**Kick-off memo: tethered underwater camera drone**

Marinas, fish farms, harbour surveyors and marine colleges ask our dealers for a way to look at hulls, nets and moorings without sending a diver. We will build a battery-powered camera drone on a tether, which one person can carry to the quay and launch. We plan 3,000 a year, sold through the dealers' catalogue. It is a mid-priced product: cost matters, but a leak costs us more than a seal does.

Targets:
- Works to 100 m in fresh or salt water.
- At most 4.5 kg in air and 480 x 370 x 150 mm with the tether plugged in, to suit our carrying case.
- 1 m/s ahead in still water. It turns on the spot, and the pilot can look 45 degrees up or down.
- 4K video with optical zoom, and light sources of 2,500 lumens or more in total.
- Three hours of slow inspection on a charge. The battery stays under the airlines' 100 Wh limit. The system runs at 10.8 V and propulsion draws at most 156 W.
- If the link fails, it comes up by itself.
- People will haul it out by the tether. Allow for a jerk of three times its weight.
- A dealer can change a damaged propulsion unit with hand tools and without a new pressure test.

It must work with our present shore set: 100 m of 4.4 mm tether that ends in a six-pole plug with an M16 x 1 coupling. One pair carries data, and a second carries 10.8 V at 2 mA as a wake signal.

We have our own assembly hall, test tank and machine shop. Our regular suppliers cover plastics and rubber moulding, casting, forging, sheet metal, turning, foam, plating, circuit boards, cable assemblies and catalogue parts.

**Design reasoning**

**What the targets mean as loads**

- Depth: 1000 x 9.81 x 100 = 0.98 MPa, or 1.01 MPa in sea water, which adds 3% to the stresses below. I proof-test at 1.5 MPa.
- Tether jerk: 3 x 4.2 kg x 9.81 = 124 N, trimmed for the sea.
- Speed: with a frontal area of 0.03 m² and a drag coefficient of 0.8, drag at 1 m/s is 0.5 x 1000 x 0.8 x 0.03 = 12 N, without the tether.
- Current: 156 W / 10.8 V = 14.4 A for all thrusters together.

**1. Flood the skin and keep one small core dry**

A dry hull of this outline holds about 7 litres, so it would have to weigh 7 kg to dive. The limit is 4.5 kg. I therefore let water into a 2.4 mm skin, which carries no pressure. The electronics and battery go into a core of 116 x 134 x 70 mm outside, or 1.1 litres. The camera and the two lamps have their own small housings.

**2. Tilt the vehicle, not the camera**

Two drive thrusters lie 119 mm either side of the centreline, and two lift thrusters stand on it, 198 mm apart. The alternative is one lift thruster and a tilting camera. A camera 43 mm long and 26 mm high needs a bore of over 50 mm to swing in, against 38 mm when it is fixed, plus a drive and a larger window. Tilting the whole vehicle by 45 degrees takes 0.22 N m x sin 45° / 0.198 m = 0.8 N from each lift thruster, and each can give about 13 N. The price is one more thruster. In either layout nothing pushes the vehicle sideways.

**3. Thrusters that are meant to be wet**

A sealed motor would need a shaft seal that holds 0.98 MPa at 6,000 rpm. I use a frameless outrunner dipped in epoxy, with water running through it.

- The propeller needs 0.095 N m at 6,000 rpm for 13 N. At 650 rpm/V the motor gives 0.0147 N m per ampere, so it takes 6.5 A and needs no gears.
- Two polymer bushes carry a 4 mm stainless shaft. Ahead, 13 N on a 51 mm² thrust face is 0.25 MPa. Astern, the shaft collar takes it at 0.35 MPa.
- The blades stand round the motor, which keeps the unit short. They are 57.6 mm across in a bore of just over 60 mm.
- Through an open drive outlet, 60 mm wide, a finger would reach the blades from behind. Each drive thruster therefore has a fixed guard at both ends. Its gaps are at most 5.8 mm wide, and the rear one stands 10 mm behind the blades.
- Two drives at rated torque take 13 A of the 14.4 A, which leaves little for the lift thrusters. The controller shares the current out.

**4. A box between four tunnels**

A round tube is the better pressure vessel. Lying lengthwise in the 95 mm between the skins, it would reach only 47 mm from the centreline. The cable plugs have to pass beside the lift tunnels, so their sockets sit 48.5 mm out. A box reaches that far and takes the wide main board.

- The core is moulded in glass-filled PBT, with 4 mm walls and hoops that run from rim to rim.
- The lid is 5 mm aluminium, because heat must get out. Supported only at its edge, it would sag about 0.9 mm and see 0.36 x 0.98 x 108² / 5² = 165 MPa. The core's inner walls and four pillars prop it. I estimate 0.4 mm of sag, still to be tested.
- The main board's 4.5 W passes through the tray's wing to the lid at 6 K/W, a rise of 27 K.
- Nine 18650 cells, three in series by three, give 10.8 V x 9 Ah = 97 Wh.

**5. Windows and lamps**

The camera window is 5 mm toughened glass over a 31 mm opening: 1.2 x 0.98 x (15.5 / 5)² = 11 MPa. Each lamp carries an LED rated 1,380 lm at 10 W behind 3 mm glass; its driver gives it up to 6 V x 1.67 A = 10 W. In air a lamp at full power can burn a hand, so the controller holds each to 0.5 W until the depth sensor reads 0.2 m. Over some 35 cm² of housing, at 10 W/m²K, that warms it by 0.5 / (10 x 0.0035) = 14 K. All three housings are turned aluminium and are gripped on O-rings between the shells.

**6. Staying upright and coming up**

Foam of 220 kg/m³ lies mostly high, and cells and steel weights lie low. The vehicle displaces 4.16 litres and has 40 g of lift in fresh water. The keel weights are 22 mm wide; at 24 mm the rear guards would leave only about 33 g of that lift. Buoyancy acts 5.4 mm above the weight, which rights it with up to 0.22 N m.

In a turn on the spot the two drive motors' reactions add, to as much as 0.21 N m. The controller caps the net reaction at 0.04 N m, or about 10 degrees of heel. That still leaves about 2.7 N a side for turning, less what the guards take.

Sea water adds 104 g of lift. Four more trim plates, 21 g each under water, take up 84 g of it.

**7. The pull on the tether**

The socket sits in a fairing on the deck, on a rear wall 3.5 mm thick. A 124 N pull upward at the plug's end puts about 85 N on each of the two rear fairing screws. Ribs under the deck spread the pull to the mounds round the lift grilles. For lasting loads the vehicle is carried by the four loops at its sides.

**8. Leads and bought parts**

Motors, battery, camera, video module, LEDs, connectors, depth sensor and relief valve are bought. Seven keyed sockets and the depth sensor fill eight M10 ports in the core's end walls, so motors, lamps, camera and tether unplug outside the sealed space. The lift motors' leads have a loop of slack, so that their plugs can be drawn back and turned to their keys. The shore set's wake signal closes the main switch, so an unplugged socket is dead.

**Making, at 3,000 a year**

- Skin, grilles, nose cones, lamp recesses and fairing: injection-moulded PC-ABS. Ribs, posts and vents point along the mould's opening.
- Ducts: injection-moulded polycarbonate, split at the seam so that the thruster can be laid in.
- Core, carriers, guards and propellers: injection-moulded PBT with 30% glass. The core's ports are drilled afterwards, so no parting line crosses a seal.
- One grille serves four places, one carrier four thrusters and one guard both ends of the drive thrusters.
- Floats: moulded rigid polyurethane foam.
- Camera and lamp housings and rotor bases: turned 6061, hard anodised.
- Lid: laser-cut 6061, milled on its sealing face and hard anodised.
- Tray and camera bracket: laser-cut and bent 5052.
- Keel and trim weights: laser-cut 316.

**Assembly and service**

1. Build the four thrusters, then close them into ducts and tunnels.
2. Fill the core, close the lid and test it by vacuum through the relief valve's port.
3. Close the camera and lamps.
4. Fit the fairing to the deck and the deck to the upper shell, and lay both on their backs.
5. Put in the upper floats, tunnels, core, ducts, camera and lamps, and plug in the leads.
6. Add the lower floats, keel weights, lower shell and tail pan. Drive 26 screws, all from below.
7. Screw the trim plates on through the belly slot.

To change a thruster, the dealer takes out the same 26 screws, lifts off the lower covers and floats, pulls one plug and opens that thruster's duct or tunnel, which has three or four more screws. The core stays shut.

**Check against the brief**

- Size: met, about 430 x 330 x 136 mm with the plug in, against 480 x 370 x 150 mm.
- Mass: met, 3.9 kg, or 4.1 kg with the foam at its full 220 kg/m³ and 4.2 kg with six trim plates.
- 100 m: to be tested at 1.5 MPa, once the plastic core's stress and creep are worked out. The tether's socket and plug are rated only IP68, which names no depth, so they go into that test too, and their maker has to name one.
- 1 m/s: to be tested, with the rear guards in place. They fill about a quarter of the jet, which I estimate takes up to 30% of the thrust. Then 0.7 x 26 = 18 N stands against 12 N of estimated drag, but a long tether adds much more. Thrust also falls with speed and has to be worked out at 1 m/s; if it is short, the rear guards need thinner bars.
- 45 degrees of tilt: met by the sum above.
- Turning on the spot: to be tested. The heel depends on the cap on motor reaction and on a righting lever of only 5.4 mm.
- Three hours: not shown. 30 W with the lamps dimmed gives 97 / 30 = 3.2 h, but that draw is assumed and a cold or aged pack holds less; I must work out both. To be tested with both lamps at full power: of the 97 / 3 = 32 W available they take 20 W, at 10 W each, and video module and camera 6 W, which leaves only about 6 W for thrusters and losses.
- Under 100 Wh and 10.8 V: met, with 97 Wh.
- 156 W: met at 10.8 V only. From a full pack 14.4 A x 12.6 V could be 181 W, so the controller must cap watts too.
- 4K and zoom: met, by a 4K module with a 3.8 to 11.4 mm lens.
- Light: met by rating. The LEDs are rated 2 x 1,380 = 2,760 lm at 10 W each, and their drivers give them 10 W / 6 V = 1.67 A. At 1.5 A, or 9 W, they would give about 0.9 x 2,760 = 2,484 lm, which is just short. Hot emitters may lose as much, so I have to measure them.
- Return after a lost link: to be tested. At 100 m the squeeze of foam and core takes about 30 g of the 40 g of lift. The tether's weight in water must be set against the other 10 g; leaving off a trim plate adds 21 g.
- Tether jerk: to be tested on the fairing and deck, at 124 N, since the drone weighs 4.2 kg with the heavier foam and six trim plates.
- Shore set (six poles, M16 x 1) and dealer service: met.
- Cost: not costed. Fifteen injection moulds are the main risk and need quotes before release.

Weak spots, still open:
- The rear guards' bars stand in the jet and cost thrust ahead. How much has to be measured in the 1 m/s test.
- Heading comes from a gyroscope without a compass, so it drifts.
- With six trim plates for sea water, the stack stands a few millimetres proud of the belly.
- Motors may not run for long in air. The controller must stop them there, which isn't in the model yet. The lamps are dim there, and in the top 0.2 m of the water too. You have yet to say if that and the drift will do.

design.py (build123d, millimetres) builds the pieces and their assembly, and ends with product, the parts list, where each made piece names the folder of its shop programs. Its other words: bodies: what moves as one, the first standing still; joins: how the copies of a body hold; joints: a tree, each at 0 in the pose drawn; cables: drawn only; order: each copy with the way it comes from, and how far; show: about six seconds of the product at work; yearly: how many are made in a year; spec: the ratings, loads, sizes and flows of such a product; drives: what moves each axis; tools: tool points with their payload; balances: it walks, flies, swims or balances. Part 1 of 3:

FILE: design.py
"""Tethered underwater camera drone: a flooded moulded skin round a dry core, with two drive and two lift thrusters.

+x is forward and +y to port. Pieces are drawn about the seam, z = 0, and the assembly lifts them by SEAM.
"""
import math
from functools import cache

from build123d import *


# ---------------------------------------------------------------- sizes

# Axes
SEAM = 56  # height of the seam above the floor
FRONT_X, REAR_X = 70, -128  # lift thrusters
DRIVE_X, DRIVE_Y = -50, 119  # middle of the drive thrusters

# Skin: the control ribs (x, y, z) of the upper port quarter, nose to tail, each from the centreline outward.
WALL = 2.4
GAP = 0.2  # between neighbouring mouldings
RIBS = [
    [(215, 0, 24), (213, 24, 23), (206, 48, 21), (198, 65, 19), (190, 76, 16)],
    [(207, 0, 33), (204, 24, 33), (196, 47, 32), (187, 65, 29), (180, 81, 18)],
    [(173, 0, 42), (171, 24, 42), (167, 48, 42), (164, 73, 37), (172, 83, 20), (169, 93, 16), (155, 116, 13), (131, 135, 11)],
    [(129, 0, 47), (124, 23, 47), (112, 42, 48), (121, 76, 42), (125, 85, 23), (122, 94, 19), (107, 119, 14), (104, 145, 10)],
    [None, None, (93, 53, 48), (95, 78, 44), (96, 87, 25), None, (83, 132, 12), (80, 152, 10)],
    [None, None, (70, 58, 49), (68, 82, 48), (70, 94, 30), None, (60, 140, 10), (59, 156, 9)],
    [None, None, (48, 54, 50), (45, 91, 50), (51, 107, 35), None, (42, 144, 9), (42, 158, 9)],
    [(12, 0, 50), (17, 23, 50), (29, 43, 50), (28, 96, 52), (38, 123, 38), (29, 140, 30), (25, 147, 14), (28, 160, 9)],
    [(-3, 0, 50), (0, 26, 50), (9, 53, 50), (12, 90, 52), (20, 122, 51), (19, 145, 40), (17, 157, 24), (15, 161, 9)],
    [(-22, 0, 49), (-20, 26, 49), (-12, 54, 49), (-9, 87, 51), (-6, 119, 54), (-6, 144, 44), (-6, 159, 26), (-6, 162, 9)],
    [(-42, 0, 48), (-42, 26, 48), (-41, 54, 48), (-44, 84, 50), (-44, 116, 55), (-44, 144, 46), (-44, 160, 28), (-44, 163, 9)],
    [(-60, 0, 47), (-62, 24, 47), (-70, 49, 47), (-86, 80, 48), (-91, 111, 52), (-91, 140, 45), (-90, 157, 27), (-88, 161, 9)],
    [(-75, 0, 46), (-79, 21, 46), (-91, 38, 45), (-107, 78, 45), (-102, 107, 51), (-100, 138, 43), (-98, 155, 26), (-98, 160, 9)],
    [None, None, (-108, 49, 42), (-119, 70, 39), (-109, 96, 37), (-103, 127, 33), (-102, 146, 13), (-109, 158, 9)],
    [None, None, (-128, 53, 37), (-134, 63, 33), (-127, 74, 27), None, (-120, 143, 9), (-124, 156, 9)],
    [None, None, (-149, 49, 33), (-152, 59, 27), (-149, 65, 20), None, (-143, 133, 10), (-142, 151, 9)],
    [(-182, 0, 36), (-178, 21, 36), (-166, 38, 33), (-169, 58, 23), (-168, 69, 16), (-176, 91, 14), (-164, 117, 11), (-157, 144, 9)],
    [(-194, 0, 23), (-192, 25, 23), (-187, 46, 21), (-185, 63, 19), (-186, 78, 16), (-186, 97, 14), (-176, 120, 11), (-168, 136, 9)],
    [(-208, 0, 10), (-207, 28, 10), (-205, 53, 10), (-201, 72, 10), (-198, 87, 9), (-194, 103, 9), (-186, 118, 9), (-178, 127, 9)],
]
MOUND_TOP, MOUND_LIP = 55, 2
MOUNDS = {FRONT_X: ((47, -2), (42, 0), (36, 2)), REAR_X: ((44, -3), (41, 0), (35, 3))}  # control rings: radius, height above the top
JOINT_X = -89  # where white meets black across the pods
DECK_R, DECK_WAIST = 56, 61  # the deck's round end and its half width at the pods
TONGUE_R, TONGUE_X = 56, -138  # the round end of the white belly, behind the rear tunnel
LAP, LAP_PLAY = 3, 0.1  # along their joints the black covers lie so far over a ledge of the white ones, each half a wall thick
LIP_H, LIP_LEAN = 1.8, 0.15  # at the seam the lower covers' lip stands in a rebate of the upper ones
LIP_BREAKS = ((-220, -190, 0, 8), (-95, -88, 150, 170), (-46, -30, 150, 170), (172, 220, 0, 100))  # from x, to x, from y, to y: at the gates, the joint and the nose
DUCT_BREAK = ((-124, 60), (102, 60), (102, 100), (36, 136), (36, 170), (-112, 170), (-112, 100), (-124, 100))  # where the ducts are the loops' inner edge
KEEPERS, KEEPER_Y = (-66, -22), 158.5  # x of the ribs behind the lip on each flank, which make its rebate a groove, and their inner edge
RIM_SEAMS, RIM_SEAM_W, RIM_SEAM_Z = {FRONT_X: 42, REAR_X: 40}, 0.7, 53.9  # the groove round each grille's bevelled rim
VENT_D = 2.2
VENT_PITCH = 10
SHOULDER_VENTS = ((67, -41, 5), (75, -48, 7), (83, -47, 7), (91, -45, 7))  # rows: y, first x, count
BROW_VENTS = ((100, 73, 19, 4.9), (105, 82, 15, 4.3), (110, 86, 9, 4.1))  # arcs: centre x, radius, count, degrees apart
RING_VENTS, RING_VENT_R, BELLY_VENT_R = 24, 48.5, 45

# Screws that close the skin, all from below: x, y and the height of the joint. Places
SHELL_SCREWS = ((72, 144, 0), (140, 108, 0), (186, 33, 14))
DECK_SCREWS = ((108, 29, 26),)
TAIL_SCREWS = ((-132, 146, -1), (-178, 100, 0), (-191, 38, 0))
TONGUE_SCREWS = ((-183, 20, 0),)
KEEL_SCREWS = ((-29, 123, -44.3), (-66, 123, -44.3))  # these show under the pods; they clamp the ducts and the keel weights to the lower shell
EAR_Z = 30.5  # the core's ears tie the white shells and the tail together
CORE_SCREWS, TIE_SCREWS = ((26, 77, EAR_Z), (-59, 77, EAR_Z)), ((-98.5, 73, EAR_Z),)
BOSS_D, PILOT_D, CLEAR_D, SINK_D = 6.4, 2.3, 3.2, 6.2  # for 2.9 mm thread-forming screws
TOWER_WALL, TOWER_FLOOR, SPIGOT = 1.7, 3.5, 1.2
DRAFT = 0.6
RIB = 1.3  # at its free edge
DUCT_RIBS, CAMERA_RIBS, LAMP_RIBS = (-86, 14), (153, 198.5), (157, 168)  # x of the cradles
CAMERA_SPINE = (133.5, 9.3)  # from x, y: ribs that tie the camera's cradles and take a bump on its flange
GRIP_CORD, GRIP_SQUEEZE = 1.5, 0.3  # the cradles of camera and lamps close on O-rings

# Ducts: sections of the passage (x, inner y, outer y, half height)
DUCT_WALL = 2.2
INLET = ((-26, 89, 149, 30), (-12, 89, 149, 30), (2, 88.5, 149, 30.5), (16, 87, 148, 32), (30, 85, 143, 33), (44, 84, 136, 31), (58, 84, 128, 28),
         (72, 84.5, 120, 25), (84, 86, 114, 20), (92, 88, 108, 13), (96, 91, 103, 6))
OUTLET = ((-68, 89, 149, 30), (-77, 89, 149, 30), (-86, 89, 149, 30), (-94, 89, 149, 31), (-101, 89, 148, 32), (-107, 89, 142, 33), (-114, 89, 135, 33), (-124, 89, 130, 33))
DUCT_LUGS = ((-7, 82.5), (-7, 156), (-85, 82.5))
LUG_T, LUG_BOSS = 3, 8
KEEL_RIB = (106, 130)  # from y, to y: the keel weight's seat on the duct

# Thruster, along its own z with the spinner toward +z
BORE_R, RING_R, RING_HALF = 30, 32.5, 22
FLANGE_R, FLANGE_HALF = 35.5, 1.5
KEY_W, KEY_HALF, KEY_R = 4, 14, 36.5
ARM_Z, ARM_H, HUB_R = -14, 8, 14
PLATE_Z, PLATE_T = -12, 2.5
TUBE_D, STATOR_BORE, TUBE_END, BUSH_D, BUSH_L, BUSH_T = 8.88, 9, 9.5, 5.5, 4, 0.75
STACK_Z, STACK_L, STATOR_R, TEETH, POLES = -4.5, 12, 11, 9, 12
BELL_R, BELL_BORE, BELL_Z = 14, 25.6, -5
END_FLOAT = 0.15
BASE_Z, BASE_STEP, BASE_TOP = 11, 14, 17
SHAFT_D, SHAFT_END, SHAFT_HEAD_D, SHAFT_HEAD_T = 4, -18.5, 6.5, 1.5
SHAFT_RUN, SHAFT_PRESS = 3.97, 4.03
COLLAR_D, COLLAR_L, SET_SCREW_D, SET_SCREW_L = 8, 5, 2.5, 3
COLLAR_Z = PLATE_Z - BUSH_T - END_FLOAT - COLLAR_L / 2
CORE_D, LEAD_Y, LEAD_Z, LEAD_BEND = 1.8, 8.4, -19, 7.5  # the motor's three cores lie side by side, edge on to the flow; the middle one's place and radius
LEAD_SLOT, LEAD_D = 2.4, 4  # and the round cables
CONE_SCREW_R, CONE_SEAT, CONE_FLOOR, CONE_TIP = 8.5, -19, 2, -34
PROP_R, PROP_HUB_R, PROP_TIP, BLADES, PROP_PITCH = 28.8, 16, 47, 3, 36  # 13 N for 0.095 N m at 6000 rpm
BLADE = ((12.5, 15, 2.2), (18, 19, 1.9), (24, 20, 1.5), (29.5, 13, 1.2))  # sections: radius, width, thickness
BLADE_Z, BLADE_EDGE = 8.5, 0.8  # the rounded edge is the least that fills
PROP_SCREW_R, PROP_FLOOR = 9.7, 3.2
FLUSH_R, FLUSH_D, BLEED_D = 8.5, 5, 3  # water passes through the motor and leaves by the spinner
GUARD_L, GUARD_BARS, GUARD_RINGS = 6, 12, (16.5, 23.6)  # the inner ring clears the spinner by 1, and no gap is wider than 5.8

# Grilles
GRILLE_R, GRILLE_SPIGOT, GRILLE_PLAY, GRILLE_BARS, BAR_W = 34, 35.6, 0.45, 28, 2
SHIELD, SHIELD_BEVEL = ((21, 10.5), (6, 19), (-10, 21.5), (-20, 16)), 0.85  # the solid centre's port side, and the size of its top
GRILLE_EAR_R, GRILLE_EARS = 41.5, (60, -120)  # screw holes; the bosses lie opposite

# Tether fairing: sections (x, half width, height) from its rear foot
FAIRING_AT = Location((-40, 0, 49), (0, -1.7, 0))
FAIRING = ((-3, 13.6, 29.5), (8, 13.5, 28.5), (19, 12.9, 25), (30, 11.3, 19), (41, 8.4, 11.5), (49, 5, 5), (54, 1.5, 1.2))
FAIRING_WALL, FAIRING_BACK, FAIRING_LEAN, FAIRING_EDGE = 2, 3.5, 17, 1.5
SOCKET_UP, SOCKET_THREAD, SOCKET_FLANGE, SOCKET_FLATS = 14, 12, 2.5, 17
FAIRING_SCREWS, TETHER_HOLE, PLINTH_T = ((7, 10.1), (23, 7)), (34, 11), 4  # the hole: x, width
DECK_RIBS, DECK_CROSS_RIBS, DECK_RIB_Z = ((0, -76, -24), (9, -89, -42), (16, -91, 14), (21, -93, 11)), (-42, -24), 37  # y, from x, to x

# Dry core for a depth of 100 m, about its own middle
CORE_X = -29
CORE_L, CORE_W, CORE_CORNER, CORE_WALL = 108, 126, 6, 4  # inside, at the rim
CORE_FLOOR, CORE_RIM, RIM_W, RIM_T, BELLY_Z, EAR_W = -33, 33.5, 7, 6, -43.5, 13
SEAL_CORD, SEAL_OUT, GROOVE_W, GROOVE_DEEP = 2, 4.2, 2.6, 1.55
BAY_Y, BAY_WALL, WINDOW_L, WINDOW_CORNER = 35, 3, 56, 4
PILLAR_T, PILLAR_Y = 3.2, 42.5  # beside its window each inner wall ends in a flange, out to that y: four pillars that prop the lid on the floor
LID_T, LID_STEP, LID_PLAY, LID_EAR = 5, 2.5, 0.15, 5
LID_Z = CORE_RIM - LID_STEP  # its inner face
LID_SCREWS = ((-45, 73), (-15, 73), (15, 73), (45, 73), (-64, 30), (64, 30))
INSERT_D, INSERT_L, INSERT_BOSS = 4, 6, 8
LID_BOSS_L, WEB_T, WEB_ROOT, WEB_END = 10, 3.4, 1.5, (-30, 2)  # each lid screw's boss stands on a web that runs out down the wall, at that z on the sides and on the ends
CORE_RIB, END_RIBS, END_RIB_DEEP, RIB_FOOT, FLOOR_BLEND = 3, (-25, -15, -5, 5, 15, 25), 6.5, 4.5, 3
HOOPS, HOOP_W, HOOP_Y = (-37.5, -22.5, -7.5, 7.5, 22.5, 37.5), 2.4, 74  # ribs that run outside from rim to rim
PORT_Y, PORT_D, PORT_SINK, PORT_THREAD, PORT_SEAL = 48.5, 10.2, 10.8, 10, 11
FITTING_L, FITTING_HEAD, GLAND_NUT, VALVE_CAP, VALVE_AT = 10, 4, 5, 3, (0, -PORT_Y)
PORT_LEVELS = (LEAD_Z, 7)  # far enough apart for a socket spanner
POWER_PLUG, SIGNAL_PLUG = (12, 15), (8, 10.5)  # coupling thread, outside
COUPLING_L, PLUG_L = 8, 28
NUT_PLATE_W, NUT_PLATE_T = 16, 5
CELL_D, PACK_W = 18.6, 67
PAD_L, PAD_W, PAD_T, PAD_CORNER = 54, 26, 4, 4
TRAY_Z, TRAY_T, TRAY_W, TRAY_REAR, POST_X, POST_Y = 4.5, 2, 62, -29, 15, 41
TRAY_EAR, TRAY_NECK, TRAY_SINK = 8, 22, 5.8  # the ears lie under the board's tabs, clear of the sockets' pins, and their screws are countersunk
WING_X, WING_W, WING_END, WING_TOP = 36, 48, 46.5, 29.4  # the tray's wing carries the board's heat up to the lid
BOARD_PAD, WING_PAD = (36, 60, 2.5), (6.5, WING_W, 2)
BOARD_REAR, BOARD_FRONT, BOARD_W, BOARD_T, BOARD_Z = -46.5, 35, 67, 1.6, 8.5
TAB_L, TAB_Y, BOARD_NOTCH = 54, 61, (-31, 5, 16)  # the tabs carry the motors' bridges; the notch (to x, from y, to y) passes the battery's wires
STACK_X, STACK_Y, STANDOFF_L, CLINCH_D = 23, 17, 10, 4.2
MODULE_L, MODULE_W, SPREADER_L, SPREADER_W, SPREADER_H = 60, 42, 38, 28, 7.3  # the video module and its heat spreader
HEAT_PAD_T = 4.5  # squeezed 20% at the surface, and 29% at 100 m, where the lid comes 0.4 nearer
MOTOR_SOCKET, SMALL_SOCKET, BATTERY_SOCKET, THERMISTOR_SOCKET = (19, PORT_Y), (19, 34.3), (-38.5, -21), (-38, 20)  # the middles of their pin rows
CAMERA_SOCKET, LINK_SOCKET = (-2, 18), (12, 18)  # on the video module
MOTOR_PLUG = (12.65, 9.85, 4.4, -1, 8.9, 15.8)  # Micro-Fit 3.0: width of header and plug, height; back, mouth and plug's end from the pins
BATTERY_PLUG = (10.2, 10.2, 5.2, 2, 13.1, 24)  # XT30PW
MOTOR_PEG, BATTERY_PINS = (4.32, 3), (5, 1.9)  # place or pitch, hole
SMALL_PITCH, SMALL_DEEP, SMALL_HIGH = 2, 4.5, 8  # JST PH, mated

# Camera, along its own z from the rear of its can
CAMERA_X = 146
CAN_D, CAN_BORE, CAN_L, CAN_DEEP, CAN_FLANGE_D, CAN_FLANGE_T = 44, 38, 65.8, 57, 54, 6
WINDOW_D, WINDOW_T, WINDOW_Z, APERTURE_D = 38, 5, 61, 31
BEZEL_D, BEZEL_Z, BEZEL_OPEN = 47, 55, 34
BEZEL_LIP, RELIEF_W, GLAND_L, GLAND_DEEP = 1.2, 2, 2, 1.15
CAP_T, CAP_SPIGOT, CAP_SPIGOT_D, CAP_GROOVE, CAP_TAP, CAP_SCREW_R = 4, 7, 37.92, 2.5, 6, 24
DOWEL_D, DOWEL_PRESS, DOWEL_L, DOWEL_R = 2, 1.98, 12, 24.5
BRACKET_T, BRACKET_W, BRACKET_L, BRACKET_SCREW_X, MODULE_HALF = 1.5, 23, 35, 8.3, 13
BRACKET_UP, BRACKET_HOLE, BRACKET_CLEAR = 7, 8, 2.9
MODULE_Z, MODULE_SCREWS, CAN_GROOVE_D = 17, (23, 37), 42.2

# Lamps, along their own z from the rear
LAMP_X, LAMP_Y = 152, 62
LAMP_D, LAMP_SHOULDER, LAMP_THREAD, LAMP_L, LAMP_BORE, LAMP_FLOOR = 28, 24, 24, 31.8, 15, 18
LAMP_GLASS_D, LAMP_GLASS_T, LAMP_GLASS_Z, LAMP_BEZEL_D, LAMP_BEZEL_Z = 18, 3, 29, 27, 25.7
LAMP_GROOVE_D, LAMP_TAP, LAMP_FLOOR_T = 23, 11.5, 2.5
LED_T, LED_WIRE_D, LED_HOLE_D, LED_HOLE_R = 1.6, 1.2, 1.8, 3.5  # a core comes up on each side of the emitter
CUP_WALL = 1.6
CUP = ((177.6, 62, 14.2, 14.2), (214, 55.5, 22, 16.5))  # the oval recess: x, y, half width, half height
CUP_RIM = ((211.5, 30), (200.5, 57), (181, 81))

# Floats of rigid foam, 220 kg/m3, which crushes at 3 MPa, lie high and the weights low
# The vehicle displaces 4.16 litres and has 40 g of lift in fresh water, of which the squeeze of foam and core takes 30 g at 100 m
# Its buoyancy acts 5.4 mm above its weight and rights it with up to 0.22 N m; both drive motors together react with 0.21 N m at the 14.4 A that they share
FLOAT_Z, FLOAT_TOP, FLOAT_PLAY = 3, 45.5, 0.2  # the top stays clear of the vents
NOSE_FLOAT = ((50, 0), (50, 36), (34, 36), (34, 85), (15.5, 85), (15.5, 110), (40, 110), (85, 84), (151, 84), (151, 29.5), (132.5, 29.5), (132.5, 0))  # port halves of the plans
LOWER_NOSE_FLOAT = ((76, 0), (76, 81.5), (141, 81.5), (141, 29.5), (132.5, 29.5), (132.5, 0))
TAIL_FLOAT = ((-107, 0), (-107, 38), (-96, 38), (-96, 60), (-106, 67), (-106, 83), (-150, 83), (-150, 92), (-199, 92), (-199, 0))
LOWER_TAIL_FLOAT = ((-131, 0), (-131, 92), (-199, 92), (-199, 0))
POD_FLOAT = ((33, 29), (33, 71), (12.5, 71), (12.5, 165), (-84.5, 165), (-84.5, 50), (-68, 50), (-68, 29))
LOWER_FLOAT_Z, LOWER_FLOAT_DEEP, FLOAT_FEET = 6, 27, ((132, 44), (84, 72))  # the leads lie between the nose floats
POD_FLOAT_Z, POD_FLOAT_Y, SHOULDER_Y, TAIL_FLOAT_TOP = 8.5, 78, 96, 36  # its foot, its side by the core, and the edge of the vents
FEATHER_Z = 22  # beside a duct, foam under this height would run out too thin to fill
PLUG_ROOM, LEAD_ROOM = (92, -132), -138  # x to which the floats leave room for the upper plugs, and for the tether's lead
FINGER, FINGER_ROOM = 14, (56, -114)  # free all round the upper plugs' coupling rings, and the x to which that reaches
LOOP_L, LOOP_Y = 23, (44, 59)  # a lift motor's lead lies in a loop of slack: how far it reaches from the tunnel's axis, and the y of its two runs
KEEL_L, KEEL_W, KEEL_T, KEEL_AT = 72, 22, 4, (-40, 118)
TRIM_L, TRIM_W, TRIM_T, TRIM_SCREW_Y, TRIM_COUNT = 36, 56, 1.5, 20, 2  # in the belly's slot, changed from outside; sea water takes four more, on M3 x 14 screws

M3_CLEAR, M25_CLEAR, BREAK = 3.4, 2.7, 0.4  # screw holes, and the chamfer on turned edges

MIN = (Align.CENTER, Align.CENTER, Align.MIN)
MAX = (Align.CENTER, Align.CENTER, Align.MAX)
FLIP = Rot(180, 0, 0)  # upper port to lower starboard


# ---------------------------------------------------------------- shared features

def pairs(places):
    """Each place on the port side and on the starboard side."""
    return [(x, side * y, *rest) for x, y, *rest in places for side in (1, -1)]


def turned(*outline):
    """A solid of revolution about z through (radius, z) corners."""
    with BuildPart() as part:
        with BuildSketch(Plane.XZ):
            Polygon(*outline, align=None)
        revolve(axis=Axis.Z)
    return part.part


def peg(x, y, d, tip, root):
    """A drafted round boss or core pin along z, d across at its tip."""
    grow = abs(root - tip) * math.tan(math.radians(DRAFT))
    return Pos(x, y) * turned((0, tip), (d / 2, tip), (d / 2 + grow, root), (0, root))


def fin(x0, x1, y0, y1, tip, root):
    """A drafted rib or slot along z that covers that rectangle at its tip."""
    with BuildPart() as part:
        with BuildSketch(Plane.XY.offset(tip)), Locations(((x0 + x1) / 2, (y0 + y1) / 2)):
            Rectangle(abs(x1 - x0), abs(y1 - y0))
        extrude(amount=root - tip, taper=-DRAFT)
    return part.part


def ovals(sections, ruled=False):
    """A loft along x through upright ellipses (x, y, half width, half height)."""
    turns = [k * math.pi / 8 for k in range(16)]
    rings = [[(x, y + a * math.sin(t), -b * math.cos(t)) for t in turns] for x, y, a, b in sections]
    return Solid.make_loft([Wire([Edge.make_spline(ring, periodic=True, parameters=list(range(17)))]) for ring in rings], ruled)


def along_x(x, y=0):
    """Places a piece that is drawn along z so that it looks forward."""
    return Plane(origin=(x, y, 0), x_dir=(0, 1, 0), z_dir=(1, 0, 0)).location


# ---------------------------------------------------------------- the skin's surface

@cache
def control_net():
    """The ribs as a net of quads. Its free edges run down to the seam, or up to the top of a mound; the quads beyond only steer the surface."""
    at = {(i, side * j): Vector(p[0], side * p[1], p[2]) for i, rib in enumerate(RIBS) for j, p in enumerate(rib) if p for side in (1, -1)}
    cells = [((i, j), (i, j + 1), (i + 1, j + 1), (i + 1, j)) for i, j in at]
    quads = [q for q in cells if all(v in at for v in q)]
    sides = {(q[k - 1], q[k]) for q in quads for k in range(4)}
    after = {a: b for a, b in sorted(sides) if (b, a) not in sides}
    before = {b: a for a, b in after.items()}
    beyond = []
    for a, b in after.items():
        p = at[a]
        if abs(a[1]) <= 2 and 0 < a[0] < len(RIBS) - 1:
            x = min(MOUNDS, key=lambda axis: abs(p.X - axis))
            turn = round(math.degrees(math.atan2(p.Y, p.X - x)) / 22.5) * 22.5
            rings = [Vector(r, 0, MOUND_TOP + z).rotate(Axis.Z, turn) + (x, 0, 0) for r, z in MOUNDS[x]]
        else:
            way = sum((Vector(d.Y, -d.X).normalized() for d in (at[b] - p, p - at[before[a]])), Vector())
            flare = way.normalized() * (1 + 0.08 * p.Z)
            rings = [Vector(p.X, p.Y, 0) + flare, Vector(p.X, p.Y, -p.Z) + flare * 0.4]
        at.update({(*a, k): ring for k, ring in enumerate(rings)})
        ours, theirs = ([v] + [(*v, k) for k in range(len(rings))] for v in (a, b))
        *strip, last = zip(theirs, ours, ours[1:], theirs[1:])
        quads += strip
        beyond.append(last)
    return at, quads, beyond


@cache
def patches():
    """A bicubic patch for each quad, as 4 x 4 poles: together they are one smooth subdivision surface."""
    at, quads, beyond = control_net()
    around = {v: [q for q in quads + beyond if v in q] for v in at}

    @cache
    def inner(q, v):
        k, n = q.index(v), len(around[v])
        return (at[v] * n + (at[q[k - 1]] + at[q[k - 3]]) * 2 + at[q[k - 2]]) / (n + 5)

    @cache
    def edge(v, w):
        near = [inner(q, v) for q in around[v] if w in q]
        return sum(near, Vector()) / len(near)

    return [[[edge(a, a), edge(a, d), edge(d, a), edge(d, d)],
             [edge(a, b), inner(q, a), inner(q, d), edge(d, c)],
             [edge(b, a), inner(q, b), inner(q, c), edge(c, d)],
             [edge(b, b), edge(b, c), edge(c, b), edge(c, c)]] for q in quads for a, b, c, d in [q]]


@cache
def normals():
    """The outward normal at 4 x 4 points of each patch: level along the seam, and alike where patches meet."""
    faces = [Face.make_bezier_surface(net) for net in patches()]
    spots = [[[face.position_at(u / 3, v / 3) for v in range(4)] for u in range(4)] for face in faces]
    name = lambda p: tuple(round(c + 0.00037, 3) for c in p)
    summed = {}
    for face, grid in zip(faces, spots):
        for u, row in enumerate(grid):
            for v, p in enumerate(row):
                summed[name(p)] = summed.get(name(p), Vector()) + face.normal_at(u / 3, v / 3)

    def normal(p):
        n = summed[name(p)].normalized()
        return Vector(n.X, n.Y, 0 if abs(p.Z) < 1e-6 else MOUND_LIP / WALL if abs(p.Z - MOUND_TOP) < 1e-6 else n.Z)

    return [[[(p, normal(p)) for p in row] for row in grid] for grid in spots]


def poles(p):
    """Those of the cubic through four points."""
    return [p[0], (p[1] * 18 - p[0] * 5 - p[2] * 9 + p[3] * 2) / 6, (p[2] * 18 - p[3] * 5 - p[1] * 9 + p[0] * 2) / 6, p[3]]


@cache
def surface(depth):
    """The upper skin at that depth under its outside: its faces with the flat tops of the mounds, and its outlines at the seam."""
    faces, low, high = [], [], []
    for grid in normals():
        rows = [poles([p - n * depth for p, n in row]) for row in grid]
        net = list(zip(*map(poles, zip(*rows))))
        faces.append(Face.make_bezier_surface(net))
        for rim, z in ((low, 0), (high, MOUND_TOP)):
            if all(abs(row[3][0].Z - z) < 1e-6 for row in grid):
                rim.append(Edge.make_bezier(*(row[3] for row in net)))
    return faces + [Face(w) for w in Wire.combine(high)], Wire.combine(low)


def seam_face(depth):
    outline, *loops = sorted(surface(depth)[1], key=lambda w: -w.length)
    return Face(outline, loops)


@cache
def hull(depth=0):
    """All that lies under the upper skin at that depth, down to the seam."""
    return Solid(Shell([*surface(depth)[0], seam_face(depth)]))


@cache
def skin():
    """The upper half of the skin, one wall thick. The lower half is the same, turned over."""
    return Solid(Shell([*surface(0)[0], *surface(WALL)[0], *seam_face(0).cut(seam_face(WALL)).faces()]))


def seam_rings(*profile):
    """A profile of (depth, z) corners, run along the seam: first round the outside, then round the hole of each loop."""
    faces = []
    for grid in normals():
        if all(abs(row[3][0].Z) < 1e-6 for row in grid):
            rails = [poles([p - n * depth + (0, 0, z) for *_, (p, n) in grid]) for depth, z in profile]
            faces += [Face.make_bezier_surface([rails[k - 1], rails[k]]) for k in range(len(rails))]
    return sorted((Solid(Shell(ring)).fix() for ring in Face.sew_faces(faces)), key=lambda ring: -abs(ring.volume))


# ---------------------------------------------------------------- what is cut from the skin and added to it

@cache
def duct_form(out):
    """The port duct's passage with its seat for the thruster and both guards, grown by out."""
    def grown(rows):
        for k, (x, y0, y1, h) in enumerate(rows):
            a, b = rows[max(k - 1, 0)], rows[min(k + 1, len(rows) - 1)]
            lean = math.atan((a[3] - b[3]) / (b[0] - a[0])) if x > 60 else 0
            yield x + out * math.sin(lean), (y0 + y1) / 2, (y1 - y0) / 2 + out * math.cos(lean), h + out * math.cos(lean)

    r, f, half = RING_R + 0.1 + out, FLANGE_R + 0.2 + out, FLANGE_HALF + 0.1 + out
    aft, fore = -RING_HALF - GUARD_L - 0.1 - out, RING_HALF + GUARD_L + 0.1 + out
    seat = turned((0, aft - 1), (r, aft), (r, -half - 0.1), (f, -half), (f, half), (r, half + 0.1), (r, fore), (0, fore + 1))
    return (along_x(DRIVE_X, DRIVE_Y) * Rot(0, 0, -90) * seat).fuse(ovals(grown(INLET)), ovals(grown(OUTLET)))


def cup_form(out):
    """The port lamp's recess, grown by out."""
    (x0, y0, a0, b0), (x1, y1, a1, b1) = CUP
    return ovals([(x0 - out, y0, a0 + out, b0 + out), (x1 + out, y1, a1 + out, b1 + out)], ruled=True)


def duct_notches():
    return [duct_form(DUCT_WALL + GAP), FLIP * duct_form(DUCT_WALL + GAP)]


def nose_notches():
    """Room for the camera with its dowel, the lamps and their recesses."""
    can, flange, bezel = CAN_GROOVE_D / 2 + GRIP_CORD - GRIP_SQUEEZE, CAN_FLANGE_D / 2 + GAP, BEZEL_D / 2 + GAP
    back, front = -CAP_T - 0.1, CAN_FLANGE_T + 0.1
    camera = turned((0, -16), (14, -15), (14, back - 0.15), (flange, back), (flange, front), (can, front + 0.1), (can, BEZEL_Z), (bezel, BEZEL_Z + 0.1), (bezel, 80), (0, 80))
    dowel = Pos(CAMERA_RIBS[0], 0) * Solid.make_box(6, 2 * DOWEL_R + 2.4, 2.1, Plane((-3, -DOWEL_R - 1.2, -1)))
    lamp = along_x(LAMP_RIBS[0] - 3, LAMP_Y) * Rot(0, 0, -90) * Solid.make_cylinder(LAMP_GROOVE_D / 2 + GRIP_CORD - GRIP_SQUEEZE, LAMP_RIBS[1] - LAMP_RIBS[0] + 6)
    cup = cup_form(CUP_WALL + GAP)
    return [along_x(CAMERA_X) * Rot(0, 0, -90) * camera, dowel, lamp, FLIP * lamp, cup, FLIP * cup]


def cradles():
    """Ribs that hold the ducts, the camera and the lamps at the seam"""
    spans = [(x, side * 88, side * 170) for x in DUCT_RIBS for side in (1, -1)] + [(x, side * 44, side * 79) for x in LAMP_RIBS for side in (1, -1)]
    with BuildPart() as camera:
        add([fin(x - RIB / 2, x + RIB / 2, -28, 28, GAP, MOUND_TOP) for x in CAMERA_RIBS])
        add([fin(x, CAMERA_RIBS[1], y - RIB / 2, y + RIB / 2, GAP, MOUND_TOP) for x, y in pairs([CAMERA_SPINE])])
    return [fin(x - RIB / 2, x + RIB / 2, y0, y1, GAP, MOUND_TOP) for x, y0, y1 in spans] + list(camera.solids())


def keepers():
    return [fin(x - RIB / 2, x + RIB / 2, y, math.copysign(170, y), GAP, MOUND_TOP) for x, y in pairs([(x, KEEPER_Y) for x in KEEPERS])]


def seam_runs(short, *profile):
    """Those rings less their breaks; each run stops so much short."""
    outline, *loops = seam_rings(*profile)
    breaks = [Solid.make_box(x1 - x0 + 2 * short, y1 - y0 + 2 * short, 10, Plane((x0 - short, y0 - short, -5))) for x0, x1, y0, y1 in LIP_BREAKS]
    with BuildPart() as duct:
        with BuildSketch():
            Polygon(*DUCT_BREAK, align=None)
            offset(amount=short + GAP, kind=Kind.INTERSECTION)
        extrude(amount=5, both=True)
    runs = [outline.cut(*breaks, *(FLIP * box for box in breaks)), *(loop.cut(duct.part, FLIP * duct.part) for loop in loops)]
    return [solid for run in runs for solid in run.solids()]


@cache
def lips():
    """The inner half of a lower cover's wall, carried on past the seam. Its outer face leans, and leads the upper cover on."""
    outer, inner = WALL / 2 + LAP_PLAY, WALL - 0.05
    return seam_runs(2 * GAP, (outer, 0), (outer + LIP_LEAN, -LIP_H), (inner, -LIP_H), (inner, 0))


@cache
def rebates():
    """The lips' room in an upper cover's wall."""
    return seam_runs(0, (WALL / 2 - LIP_LEAN / 2, -1), (WALL / 2 + LIP_LEAN, LIP_H + GAP), (WALL + 1, LIP_H + GAP), (WALL + 1, -1))


def upper_shell_ribs():
    """Its ribs and bosses. The flanks' ribs are notched for the lip, and stand close behind it."""
    groove = seam_rings((-1, -1), (-1, LIP_H + GAP), (WALL + LAP_PLAY, LIP_H + GAP), (WALL + LAP_PLAY / 2, -1))[0]
    flanks = [rib for rib in cradles() + keepers() if abs(rib.center().Y) > LAMP_Y + LAMP_D]
    others = [rib for rib in cradles() if abs(rib.center().Y) < LAMP_Y + LAMP_D]
    return inside([rib.cut(groove) for rib in flanks] + others + bosses(SHELL_SCREWS) + bosses(CORE_SCREWS, LUG_T))


def deck_ribs():
    """They carry a pull on the tether to the mounds"""
    wide = DECK_RIBS[-1][0]
    spans = [(x0, x1, side * y - RIB / 2, side * y + RIB / 2) for y, x0, x1 in DECK_RIBS for side in ((1, -1) if y else (1,))]
    spans += [(x - RIB / 2, x + RIB / 2, -wide, wide) for x in DECK_CROSS_RIBS]
    with BuildPart() as grid:
        for span in spans:
            add(fin(*span, DECK_RIB_Z, MOUND_TOP))
    return list(grid.solids())


def bosses(screws, raised=-SPIGOT):
    return [peg(x, y, BOSS_D, z + raised, MOUND_TOP) for x, y, z in pairs(screws)]


def pilots(screws):
    """Holes for the screws, cored up to the wall."""
    under = lambda x, y: max(p.Z for p, _ in hull().find_intersection_points(Axis((x, y, 0), (0, 0, 1)))) - WALL - 0.3
    deep = [(x, y, z, under(x, y)) for x, y, z in screws]
    return [peg(x, y, PILOT_D - (top - z) * math.tan(math.radians(DRAFT)), top, z - 3) for x, y, z, top in pairs(deep)]


def towers(screws):
    """The lower covers' hollow posts. These covers are drawn turned over, so the posts hang down."""
    return [peg(x, y, SINK_D + 2 * TOWER_WALL, -z, MOUND_TOP) for x, y, z in pairs(screws)]


def tower_sinks(screws):
    return [peg(x, y, SINK_D, TOWER_FLOOR - z, MOUND_TOP + 2) for x, y, z in pairs(screws)]


def tower_seats(screws):
    """In each post's end, the seat for the boss opposite and the screw's hole."""
    r, hole = BOSS_D / 2 + 0.1, CLEAR_D / 2
    seat = turned((0, -1), (r + 0.2, -1), (r, SPIGOT), (hole, SPIGOT), (hole, TOWER_FLOOR + 1), (0, TOWER_FLOOR + 1))
    return [Pos(x, y, -z) * seat for x, y, z in pairs(screws)]


def inside(features):
    """Bosses and ribs, trimmed to end in the middle of the wall."""
    return Compound(hull(WALL / 2).fuse(Solid.make_box(440, 340, 40, Plane((-220, -170, -40)))).intersect(Compound(features)).solids())


def vents(places, low):
    return [Solid.make_cylinder(VENT_D / 2, MOUND_TOP + 2 - low, Plane((x, y, low))) for x, y in places]


def vent_ring(x, r):
    turns = [math.radians(360 / RING_VENTS * k) for k in range(RING_VENTS)]
    return vents([(x + r * math.cos(t), r * math.sin(t)) for t in turns], 45 if x == FRONT_X else 30)


def white_vents():
    shoulders = pairs([(x + k * VENT_PITCH, y) for y, x, count in SHOULDER_VENTS for k in range(count)])
    brow = [(x + r * math.cos(t), r * math.sin(t)) for x, r, count, step in BROW_VENTS for t in (math.radians(step * (k - count // 2)) for k in range(count))]
    return vents(shoulders, 44) + vents(brow, 29)


def grille_holes():
    """The openings in the mounds, each with a notch for the grille's key."""
    with BuildPart() as hole:
        with BuildSketch(Plane.XY.offset(MOUND_TOP - MOUND_LIP)):
            Circle(GRILLE_SPIGOT + GRILLE_PLAY)
            with Locations((-GRILLE_SPIGOT, 0)):
                Rectangle(2 + 2 * GRILLE_PLAY, 3.4)
        extrude(amount=MOUND_LIP + 2)
    return [Pos(x, 0) * hole.part for x in MOUNDS]


def rim_seams():
    """The groove in each mound where the grille's rim ends."""
    half = RIM_SEAM_W / 2
    return [Pos(x, 0) * turned((r - half, RIM_SEAM_Z), (r + half, RIM_SEAM_Z), (r + half + 0.1, MOUND_TOP + 1), (r - half - 0.1, MOUND_TOP + 1)) for x, r in RIM_SEAMS.items()]


def belly_slot():
    """The opening for the trim weights."""
    with BuildPart() as slot:
        with BuildSketch(Plane.XY.offset(-BELLY_Z - 1)), Locations((CORE_X, 0)):
            RectangleRounded(TRIM_L + 1, TRIM_W + 1, 3.5)
        extrude(amount=12, taper=-DRAFT)
    return [slot.part]


def field(black, keyhole, lap=0):
    """The part of the skin that a cover takes: aft of the joint or ahead of it, with the deck's keyhole above or the belly's tongue below. lap moves the joint into the black."""
    with BuildPart() as part:
        with BuildSketch(Plane.XY.offset(-40)) as plan:
            with Locations((JOINT_X, 0)):
                Rectangle(140, 360, align=(Align.MAX, Align.CENTER))
            if keyhole:
                Polygon((JOINT_X - 5, -DECK_WAIST), (FRONT_X, -DECK_R), (FRONT_X, DECK_R), (JOINT_X - 5, DECK_WAIST), align=None)
                with Locations((FRONT_X, 0)):
                    Circle(DECK_R)
            else:
                with Locations((JOINT_X, 0)):
                    SlotCenterToCenter(2 * (JOINT_X - TONGUE_X), 2 * TONGUE_R, mode=Mode.SUBTRACT)
            fillet([v for v in plan.vertices() if abs(v.X - JOINT_X) < 0.1 and abs(v.Y) < 100], 18 if keyhole else 8)
            if grow := (0 if black else GAP) - lap:
                offset(amount=grow)
            if not black:
                aft = plan.face()
                Rectangle(440, 340, mode=Mode.REPLACE)
                add(aft, mode=Mode.SUBTRACT)
        extrude(amount=100)
    return part.part


def lap_room(black, keyhole):
    """What a cover's wall gives up along the joint: a black one its inner half, a white one the outer half of its ledge."""
    if black:
        return field(False, keyhole, LAP + GAP) & hull(WALL / 2)
    return field(True, keyhole, -GAP).cut(hull(WALL / 2 + LAP_PLAY))


def lips_of(black):
    """The lips of the tail pan, or of the lower shell."""
    return Compound(lips()).intersect(field(black, False, LAP)).solids()


def arches(wall=0):
    """The fairing's body, or the room in it."""
    def arch(x, half, high):
        curve = Edge.make_bezier(*((x, half * u, high * v - (wall > 0)) for u, v in ((1, 0), (0.97, 0.8), (0.9, 1.2), (-0.9, 1.2), (-0.97, 0.8), (-1, 0))))
        return Wire([curve, Edge.make_line(curve @ 1, curve @ 0)])

    rows = [(x - wall * k / 10, half - wall, high - wall + 1) for k, (x, half, high) in enumerate(FAIRING[:-1])] if wall else FAIRING
    back = Rot(0, FAIRING_LEAN, 0) * Solid.make_box(40, 60, 80, Plane((FAIRING_BACK * (wall > 0) - 40, -30, -20)))
    return Solid.make_loft([arch(*row) for row in rows]).cut(back)


def plinth():
    """The flat pad of the deck that the fairing stands on."""
    with BuildPart() as pad:
        with BuildSketch():
            with BuildLine():
                edge = [(x, half + 0.5) for x, half, _ in FAIRING[1:-1]]
                side = Spline((-1, FAIRING[0][1] + 0.5), *edge, (FAIRING[-1][0] + 1, 1.5))
                mirror(side, Plane.XZ)
                Line(side @ 0, ((side @ 0).X, -(side @ 0).Y))
                Line(side @ 1, ((side @ 1).X, -(side @ 1).Y))
            make_face()
        extrude(amount=-PLINTH_T)
    return FAIRING_AT * pad.part


def plinth_holes():
    """For the fairing's screws, and for the tether's lead with its plug."""
    with BuildPart() as holes:
        with BuildSketch(Plane.XY.offset(1)):
            with Locations(*pairs(FAIRING_SCREWS)):
                Circle(CLEAR_D / 2)
            with Locations((TETHER_HOLE[0], 0)):
                SlotOverall(16, TETHER_HOLE[1])
        extrude(amount=-PLINTH_T - 2)
    return [FAIRING_AT * hole for hole in holes.solids()]


# ---------------------------------------------------------------- covers

def make_upper_shell():
    with BuildPart() as shell:
        add(skin())
        add(field(black=False, keyhole=True, lap=LAP), mode=Mode.INTERSECT)
        add([lap_room(black=False, keyhole=True), *rebates()], mode=Mode.SUBTRACT)
        add(upper_shell_ribs())
        add(duct_notches() + nose_notches(), mode=Mode.SUBTRACT)
        add(pilots(SHELL_SCREWS + CORE_SCREWS) + white_vents(), mode=Mode.SUBTRACT)
    return shell.part


def make_deck():
    with BuildPart() as deck:
        add(skin())
        add(field(black=True, keyhole=True), mode=Mode.INTERSECT)
        add([lap_room(black=True, keyhole=True), *rebates()], mode=Mode.SUBTRACT)
        add(inside(bosses(DECK_SCREWS + TAIL_SCREWS + TONGUE_SCREWS) + bosses(TIE_SCREWS, LUG_T) + deck_ribs()))
        add(plinth())
        add(duct_notches() + grille_holes() + rim_seams(), mode=Mode.SUBTRACT)
        add(pilots(DECK_SCREWS + TAIL_SCREWS + TONGUE_SCREWS + TIE_SCREWS) + plinth_holes() + vent_ring(FRONT_X, RING_VENT_R) + vent_ring(REAR_X, RING_VENT_R), mode=Mode.SUBTRACT)
    return deck.part


def make_lower_shell():
    screws = SHELL_SCREWS + CORE_SCREWS + DECK_SCREWS + TONGUE_SCREWS + KEEL_SCREWS
    with BuildPart() as shell:
        add(skin())
        add(field(black=False, keyhole=False, lap=LAP), mode=Mode.INTERSECT)
        add(lap_room(black=False, keyhole=False), mode=Mode.SUBTRACT)
        add(inside(cradles() + towers(screws)))
        add(lips_of(black=False))
        add(duct_notches() + nose_notches() + grille_holes() + belly_slot(), mode=Mode.SUBTRACT)
        add(tower_sinks(screws) + tower_seats(screws) + vent_ring(REAR_X, BELLY_VENT_R), mode=Mode.SUBTRACT)
    return shell.part


def make_tail_pan():
    screws = TAIL_SCREWS + TIE_SCREWS
    with BuildPart() as pan:
        add(skin())
        add(field(black=True, keyhole=False), mode=Mode.INTERSECT)
        add(lap_room(black=True, keyhole=False), mode=Mode.SUBTRACT)
        add(inside(towers(screws)))
        add(lips_of(black=True))
        add(duct_notches(), mode=Mode.SUBTRACT)
        add(tower_sinks(screws) + tower_seats(screws), mode=Mode.SUBTRACT)
    return pan.part


def duct_slots():
    """Notches in the duct's seam for the thruster's keys, its lead and the guards' lugs."""
    return fin(DRIVE_X - RING_HALF - GUARD_L, DRIVE_X + RING_HALF + GUARD_L, DRIVE_Y - 40, DRIVE_Y + 40, KEY_W / 2 + 0.1, -1)


def duct_lugs(high):
    with BuildPart() as lugs:
        with BuildSketch():
            for x, y in DUCT_LUGS:
                with Locations((x, y + math.copysign(3, DRIVE_Y - y))):
                    SlotCenterToCenter(6, BOSS_D, rotation=90)
        extrude(amount=high, taper=DRAFT)
    return lugs.part


def duct_holes(d):
    return [peg(x, y, d - 0.1, -0.5, LUG_BOSS + 0.5) for x, y in DUCT_LUGS]


def keel_seats(out=0):
    """On a duct's crest: bosses that pass through the keel weight, each on a rib that bears on it. They stop short of their seats, so that the screws clamp."""
    return [peg(x, y, BOSS_D + 2 * out, SPIGOT - z - GAP + out, 25).fuse(fin(x - RIB / 2 - out, x + RIB / 2 + out, KEEL_RIB[0] - out, KEEL_RIB[1] + out, out - z - KEEL_T, 25))
            for x, y, z in KEEL_SCREWS]


def duct_half(lug, hole):
    """The upper half of the port duct; its ends lie in the skin's surface. Either half lies below on one side, so both have the keel's seats."""
    with BuildPart() as duct:
        add(duct_form(DUCT_WALL))
        add(hull(), mode=Mode.INTERSECT)
        add([duct_lugs(lug), *keel_seats()])
        add([duct_form(0), duct_slots(), *duct_holes(hole)], mode=Mode.SUBTRACT)
        add([peg(x, y, PILOT_D - 0.1, RING_R + DUCT_WALL, 2 - z) for x, y, z in KEEL_SCREWS], mode=Mode.SUBTRACT)
    return duct.part


def make_duct_cover():
    return duct_half(LUG_T, CLEAR_D)


def make_duct_trough():
    with BuildPart() as trough:
        mirror(duct_half(LUG_BOSS, PILOT_D), Plane.XZ)
    return trough.part


def make_grille():
    """A tunnel half with its grille. Two of them, screwed together, hold a lift thruster by its flange."""
    under, top = MOUND_TOP - MOUND_LIP, MOUND_TOP + 0.2
    with BuildPart() as grille:
        add(turned((0, under - 0.6), (GRILLE_R, under - 0.6), (GRILLE_R + 0.5, FLANGE_HALF), (FLANGE_R + 0.1, FLANGE_HALF), (FLANGE_R + 0.3, 0), (GRILLE_R + 3.3, 0),
                   (GRILLE_R + 2.8, under), (GRILLE_SPIGOT, under), (GRILLE_SPIGOT, top - 0.4), (GRILLE_SPIGOT - 0.4, top), (0, top)))
        with BuildSketch(Plane.XY.offset(top)) as shield:
            with BuildLine():
                Spline((26, 0), *SHIELD, (-23, 0), *[(x, -y) for x, y in SHIELD[::-1]], periodic=True)
            make_face()
        with BuildSketch(Plane.XY.offset(SEAM)):
            add(scale(shield.sketch_local, SHIELD_BEVEL, about=(0, 0, 0), mode=Mode.PRIVATE))
        loft()
        with BuildSketch(Plane.XY.offset(top)):
            Circle(GRILLE_R - 0.1)
            add(shield.sketch_local, mode=Mode.SUBTRACT)
            with PolarLocations(27, GRILLE_BARS):
                Rectangle(18, BAR_W, mode=Mode.SUBTRACT)
        extrude(amount=-4, mode=Mode.SUBTRACT)
        with Locations((-GRILLE_SPIGOT, 0, under)):
            Box(2, 3, MOUND_LIP, align=MIN)
        for turn in GRILLE_EARS:
            for way, high, hole in ((1, LUG_T, CLEAR_D), (-1, LUG_BOSS, PILOT_D)):
                with BuildSketch(), Locations(Rot(0, 0, way * turn)), Locations((GRILLE_EAR_R, 0)):
                    Circle(BOSS_D / 2)
                    Rectangle(GRILLE_EAR_R - GRILLE_R - 2.3, LUG_T, align=(Align.MAX, Align.CENTER))
                extrude(amount=high, taper=DRAFT)
                with Locations(Rot(0, 0, way * turn)), Locations((GRILLE_EAR_R, 0)):
                    Hole(hole / 2)
        add(grille_slots(), mode=Mode.SUBTRACT)
    return grille.part


def grille_slots():
    """For the thruster's keys and its lead."""
    return fin(-KEY_W / 2 - 0.1, KEY_W / 2 + 0.1, -39, 39, 1.5 * CORE_D + 0.5 - LEAD_Z, -1)


def socket_place():
    """On the fairing's back, z pointing out of it."""
    return Rot(0, FAIRING_LEAN, 0) * Pos(0, 0, SOCKET_UP) * Rot(0, -90, 0)


def make_fairing():
    """Its rear screw posts keep the socket's nut from turning."""
    with BuildPart() as fairing:
        add(arches())
        fillet(fairing.faces().sort_by(Axis.X)[0].edges().sort_by(Axis.Z)[1:], FAIRING_EDGE)
        add(arches(FAIRING_WALL), mode=Mode.SUBTRACT)
        posts = [peg(x, y, 5.6, 0, 30).fuse(fin(x - 2.5, x + 2.5, y, 2 * y, 0, 30)) for x, y in pairs(FAIRING_SCREWS)]
        add(arches(FAIRING_WALL / 2).intersect(Compound(posts)).solids())
        add([peg(x, y, PILOT_D - 0.1, 10, -1) for x, y in pairs(FAIRING_SCREWS)], mode=Mode.SUBTRACT)
        with Locations(socket_place()):
            Cylinder(SOCKET_THREAD / 2 + 0.1, 2 * FAIRING_BACK + 1, mode=Mode.SUBTRACT)
    return fairing.part


def cup_front(ahead=0):
    """All that lies ahead of the lamp recess's rim."""
    with BuildPart() as part:
        with BuildSketch():
            with BuildLine():
                ThreePointArc(*CUP_RIM)
                Polyline(CUP_RIM[-1], (CUP_RIM[-1][0], 120), (260, 120), (260, 0), (CUP_RIM[0][0], 0), CUP_RIM[0])
            make_face()
        extrude(amount=50, both=True)
    return Pos(ahead, 0) * part.part


def make_lamp_cup():
    """The port lamp's oval recess; turned over, it is the starboard one."""
    with BuildPart() as cup:
        add(cup_form(CUP_WALL))
        add([cup_form(0), cup_front()], mode=Mode.SUBTRACT)
        with Locations(along_x(CUP[0][0], LAMP_Y)):
            Cylinder(LAMP_THREAD / 2 + 0.1, 2 * CUP_WALL + 1, mode=Mode.SUBTRACT)
    return cup.part

# ---------------------------------------------------------------- thruster

def make_carrier():
    """The ring, four arms, the hub and the bearing tube."""
    plate = PLATE_Z + PLATE_T
    with BuildPart() as carrier:
        add(turned((BORE_R + 0.2, -RING_HALF), (RING_R - 0.22, -RING_HALF), (RING_R, -FLANGE_HALF), (FLANGE_R, -FLANGE_HALF), (FLANGE_R, FLANGE_HALF), (RING_R, FLANGE_HALF),
                   (RING_R - 0.22, RING_HALF), (BORE_R + 0.45, RING_HALF), (BORE_R, ARM_Z)))
        add(turned((0, PLATE_Z), (HUB_R - 3, PLATE_Z), (HUB_R - 2.9, ARM_Z - 1.5), (HUB_R - 2, ARM_Z - 1.5), (HUB_R - 1.9, ARM_Z), (HUB_R, ARM_Z), (HUB_R - 0.1, ARM_Z + ARM_H),
                   (HUB_R - 1.9, ARM_Z + ARM_H), (HUB_R - 2, plate), (TUBE_D / 2 + 1.1, plate), (TUBE_D / 2 + 1, STACK_Z), (TUBE_D / 2, STACK_Z), (TUBE_D / 2 - 0.15, TUBE_END - 0.3),
                   (TUBE_D / 2 - 0.45, TUBE_END), (0, TUBE_END)))
        with PolarLocations(0, 4):
            add(fin(HUB_R - 1, BORE_R + 1, -1, 1, ARM_Z + ARM_H, ARM_Z))
        with PolarLocations(0, 2):
            add([fin(0.15 - KEY_W / 2, KEY_W / 2 - 0.15, BORE_R + 1, KEY_R, way * KEY_HALF, 0) for way in (1, -1)])
            add([peg(CONE_SCREW_R, 0, 4.8, CONE_SEAT, PLATE_Z + 1), fin(CONE_SCREW_R, HUB_R - 2.6, -2.1, 2.1, ARM_Z - 1.5, PLATE_Z + 1)])
        add([fin(-2.3, 2.3, -KEY_R, KEY_R, ARM_Z, -RING_HALF - 1), *(peg(side * CONE_SCREW_R, 0, 1.6, plate + 1, CONE_SEAT - 1) for side in (1, -1))], mode=Mode.SUBTRACT)
        Hole(BUSH_D / 2)
        add(fin(-LEAD_SLOT / 2, LEAD_SLOT / 2, LEAD_Y - 1.6 * CORE_D, HUB_R - 1.8, plate + 1, ARM_Z - 1), mode=Mode.SUBTRACT)
    return carrier.part


def make_stator():
    """Nine wound teeth, dipped in epoxy; its three cores leave through a potted tongue, which keys it in the hub."""
    with BuildPart() as stator:
        with BuildSketch(Plane.XY.offset(STACK_Z)):
            Circle(STATOR_R)
            Circle(STATOR_R - 0.9, mode=Mode.SUBTRACT)
            with PolarLocations(STATOR_R, TEETH, 90 + 180 / TEETH):
                Rectangle(3, 1.4, mode=Mode.SUBTRACT)
            with PolarLocations(8, TEETH, 90):
                Rectangle(5, 2)
            Circle(6.2)
            Circle(STATOR_BORE / 2, mode=Mode.SUBTRACT)
        extrude(amount=STACK_L)
        for k in range(TEETH):
            with BuildSketch(Plane.YZ.rotated((0, 0, 90 + k * 360 / TEETH)).offset(6.4)), Locations((0, STACK_Z + STACK_L / 2)):
                SlotOverall(STACK_L + 4.4, 4.4, rotation=90)
            extrude(amount=3.4)
        with BuildSketch(Plane.XY.offset(STACK_Z - 1)), Locations((0, LEAD_Y)):
            SlotOverall(3 * CORE_D + 0.2, LEAD_SLOT - 0.2, rotation=90)
        extrude(amount=LEAD_Z + LEAD_BEND - STACK_Z + 1)
    return stator.part


def make_magnet_ring():
    with BuildPart() as ring:
        with BuildSketch(Plane.XY.offset(STACK_Z)):
            Circle(BELL_BORE / 2 + 0.1)
            Circle(STATOR_R + 0.4, mode=Mode.SUBTRACT)
            with PolarLocations(BELL_BORE / 2, POLES):
                Rectangle(4, 1.4, mode=Mode.SUBTRACT)
        extrude(amount=STACK_L)
        add(turned((BELL_BORE / 2, BELL_Z), (BELL_R, BELL_Z), (BELL_R, BASE_STEP), (BELL_BORE / 2, BASE_STEP)))
    return ring.part


def rotor_base_outline():
    """From the thrust face to the propeller's seat."""
    thrust, spigot = TUBE_END + BUSH_T + END_FLOAT, BELL_BORE / 2 - 0.02
    return [(4.5, thrust), (4.5, BASE_Z), (spigot - 0.3, BASE_Z), (spigot, BASE_Z + 0.3), (spigot, BASE_STEP), (BELL_R, BASE_STEP), (BELL_R, BASE_TOP - BREAK), (BELL_R - BREAK, BASE_TOP)]


def make_rotor_base():
    outline = rotor_base_outline()
    with BuildPart() as base:
        add(turned((0, outline[0][1]), *outline, (0, BASE_TOP)))
        Hole(SHAFT_D / 2, 40)
        with PolarLocations(PROP_SCREW_R, 2):
            Hole(2.5 / 2, 40)
        with PolarLocations(FLUSH_R, 2, 90):
            Hole(FLUSH_D / 2, 40)
    return base.part


def shaft_outline():
    run, press, step = SHAFT_RUN / 2, SHAFT_PRESS / 2, rotor_base_outline()[0][1]
    return [(run - 0.3, SHAFT_END), (run, SHAFT_END + 0.3), (run, step), (press, step + 0.4), (press, BASE_TOP)]


def shaft_head():
    r, top = SHAFT_HEAD_D / 2, BASE_TOP + SHAFT_HEAD_T
    return [(r, BASE_TOP), (r, top - BREAK), (r - BREAK, top), (0, top)]


def make_shaft():
    """Its head holds the rotor on when the propeller pulls."""
    with BuildPart() as shaft:
        add(turned((0, SHAFT_END), *shaft_outline(), *shaft_head()))
    return shaft.part


def make_bush():
    with BuildPart() as bush:
        add(turned((SHAFT_D / 2, BUSH_T - BUSH_L), (BUSH_D / 2 - 0.3, BUSH_T - BUSH_L), (BUSH_D / 2, BUSH_T - BUSH_L + 0.5), (BUSH_D / 2, 0), (4.75, 0), (4.75, BUSH_T), (SHAFT_D / 2, BUSH_T)))
    return bush.part


def make_collar():
    with BuildPart() as collar:
        Cylinder(COLLAR_D / 2, COLLAR_L)
        Hole(SHAFT_D / 2)
        Cylinder(SET_SCREW_D / 2, COLLAR_D, align=MIN, rotation=(90, 0, 0), mode=Mode.SUBTRACT)
    return collar.part


def ogive(r, foot, tip, full):
    """A pointed cone along z; full is its radius half way up, as a share of r."""
    with BuildPart() as part:
        with BuildSketch(Plane.XZ):
            with BuildLine():
                ThreePointArc((r, foot), (r * full, (foot + tip) / 2), (0.9, tip))
                Polyline((0.9, tip), (0, tip), (0, foot), (r, foot))
            make_face()
        revolve(axis=Axis.Z)
    return part.part


def spinner(wall=0):
    return ogive(PROP_HUB_R - 0.1 - wall, BASE_TOP, PROP_TIP - 2 * wall, 0.7)


def nose(wall=0):
    return ogive(HUB_R - wall, ARM_Z, CONE_TIP + 1.4 * wall, 0.8)


def cone_bosses(within, r, d, seat, root):
    """Two screw bosses inside a cone, each tied to its wall."""
    posts = [peg(side * r, 0, d, seat, root).fuse(fin(side * r, side * 18, -d / 3, d / 3, seat, root)) for side in (1, -1)]
    return within.intersect(Compound(posts)).solids()


def lead_notch():
    return fin(-LEAD_SLOT / 2, LEAD_SLOT / 2, 5, HUB_R + 1, LEAD_Z - 1.5 * CORE_D - 0.4, ARM_Z + 1)


def make_nose_cone():
    with BuildPart() as cone:
        add(nose())
        add(nose(1.7), mode=Mode.SUBTRACT)
        add(cone_bosses(nose(0.8), CONE_SCREW_R, 6.8, CONE_SEAT, CONE_TIP))
        add(lead_notch(), mode=Mode.SUBTRACT)
        with PolarLocations(CONE_SCREW_R, 2):
            add(peg(0, 0, 4.5, CONE_SEAT - CONE_FLOOR, CONE_TIP), mode=Mode.SUBTRACT)
            Hole(2.4 / 2)
    return cone.part


def blade_plane(r, hand):
    """For a blade's section at that radius: x runs along the chord."""
    rise = math.atan(PROP_PITCH / (2 * math.pi * r))
    return Plane(origin=(r, 0, BLADE_Z), x_dir=(0, math.cos(rise), hand * math.sin(rise)), z_dir=(1, 0, 0))


def blade(hand):
    """A foil that is alike at both edges, since it drives both ways."""
    with BuildPart() as part:
        for r, wide, thick in BLADE:
            x, y = wide / 2, BLADE_EDGE / 2
            with BuildSketch(blade_plane(r, hand)):
                with BuildLine():
                    for way in (1, -1):
                        ThreePointArc((-way * x, way * y), (0, way * thick / 2), (way * x, way * y))
                        ThreePointArc((way * x, way * y), (way * (x + 0.8 * y), 0), (way * x, -way * y))
                make_face()
        loft()
        add(turned((PROP_HUB_R - 1, 0), (PROP_R, 0), (PROP_R, BASE_TOP), (PROP_HUB_R - 1, BASE_TOP)).rotate(Axis.Z, 180), mode=Mode.INTERSECT)
    return part.part


def propeller(hand):
    """Three blades on a cup that fits over the rotor and ends in a spinner."""
    with BuildPart() as prop:
        add(spinner())
        add(spinner(1.7), mode=Mode.SUBTRACT)
        add(turned((BELL_R + 0.4, 0), (PROP_HUB_R + 0.2, 0), (PROP_HUB_R - 0.1, BASE_TOP), (BELL_R + 0.2, BASE_TOP)))
        add(cone_bosses(spinner(0.8), PROP_SCREW_R, 7.4, BASE_TOP, PROP_TIP))
        with PolarLocations(PROP_SCREW_R, 2):
            add(peg(0, 0, 4.9, BASE_TOP + PROP_FLOOR, PROP_TIP), mode=Mode.SUBTRACT)
            Hole(2.8 / 2)
        with PolarLocations(FLUSH_R, 2, 90):
            Hole(BLEED_D / 2)
        with PolarLocations(0, BLADES):
            add(blade(hand))
    return prop.part


def make_right_propeller():
    return propeller(1)


def make_left_propeller():
    return propeller(-1)
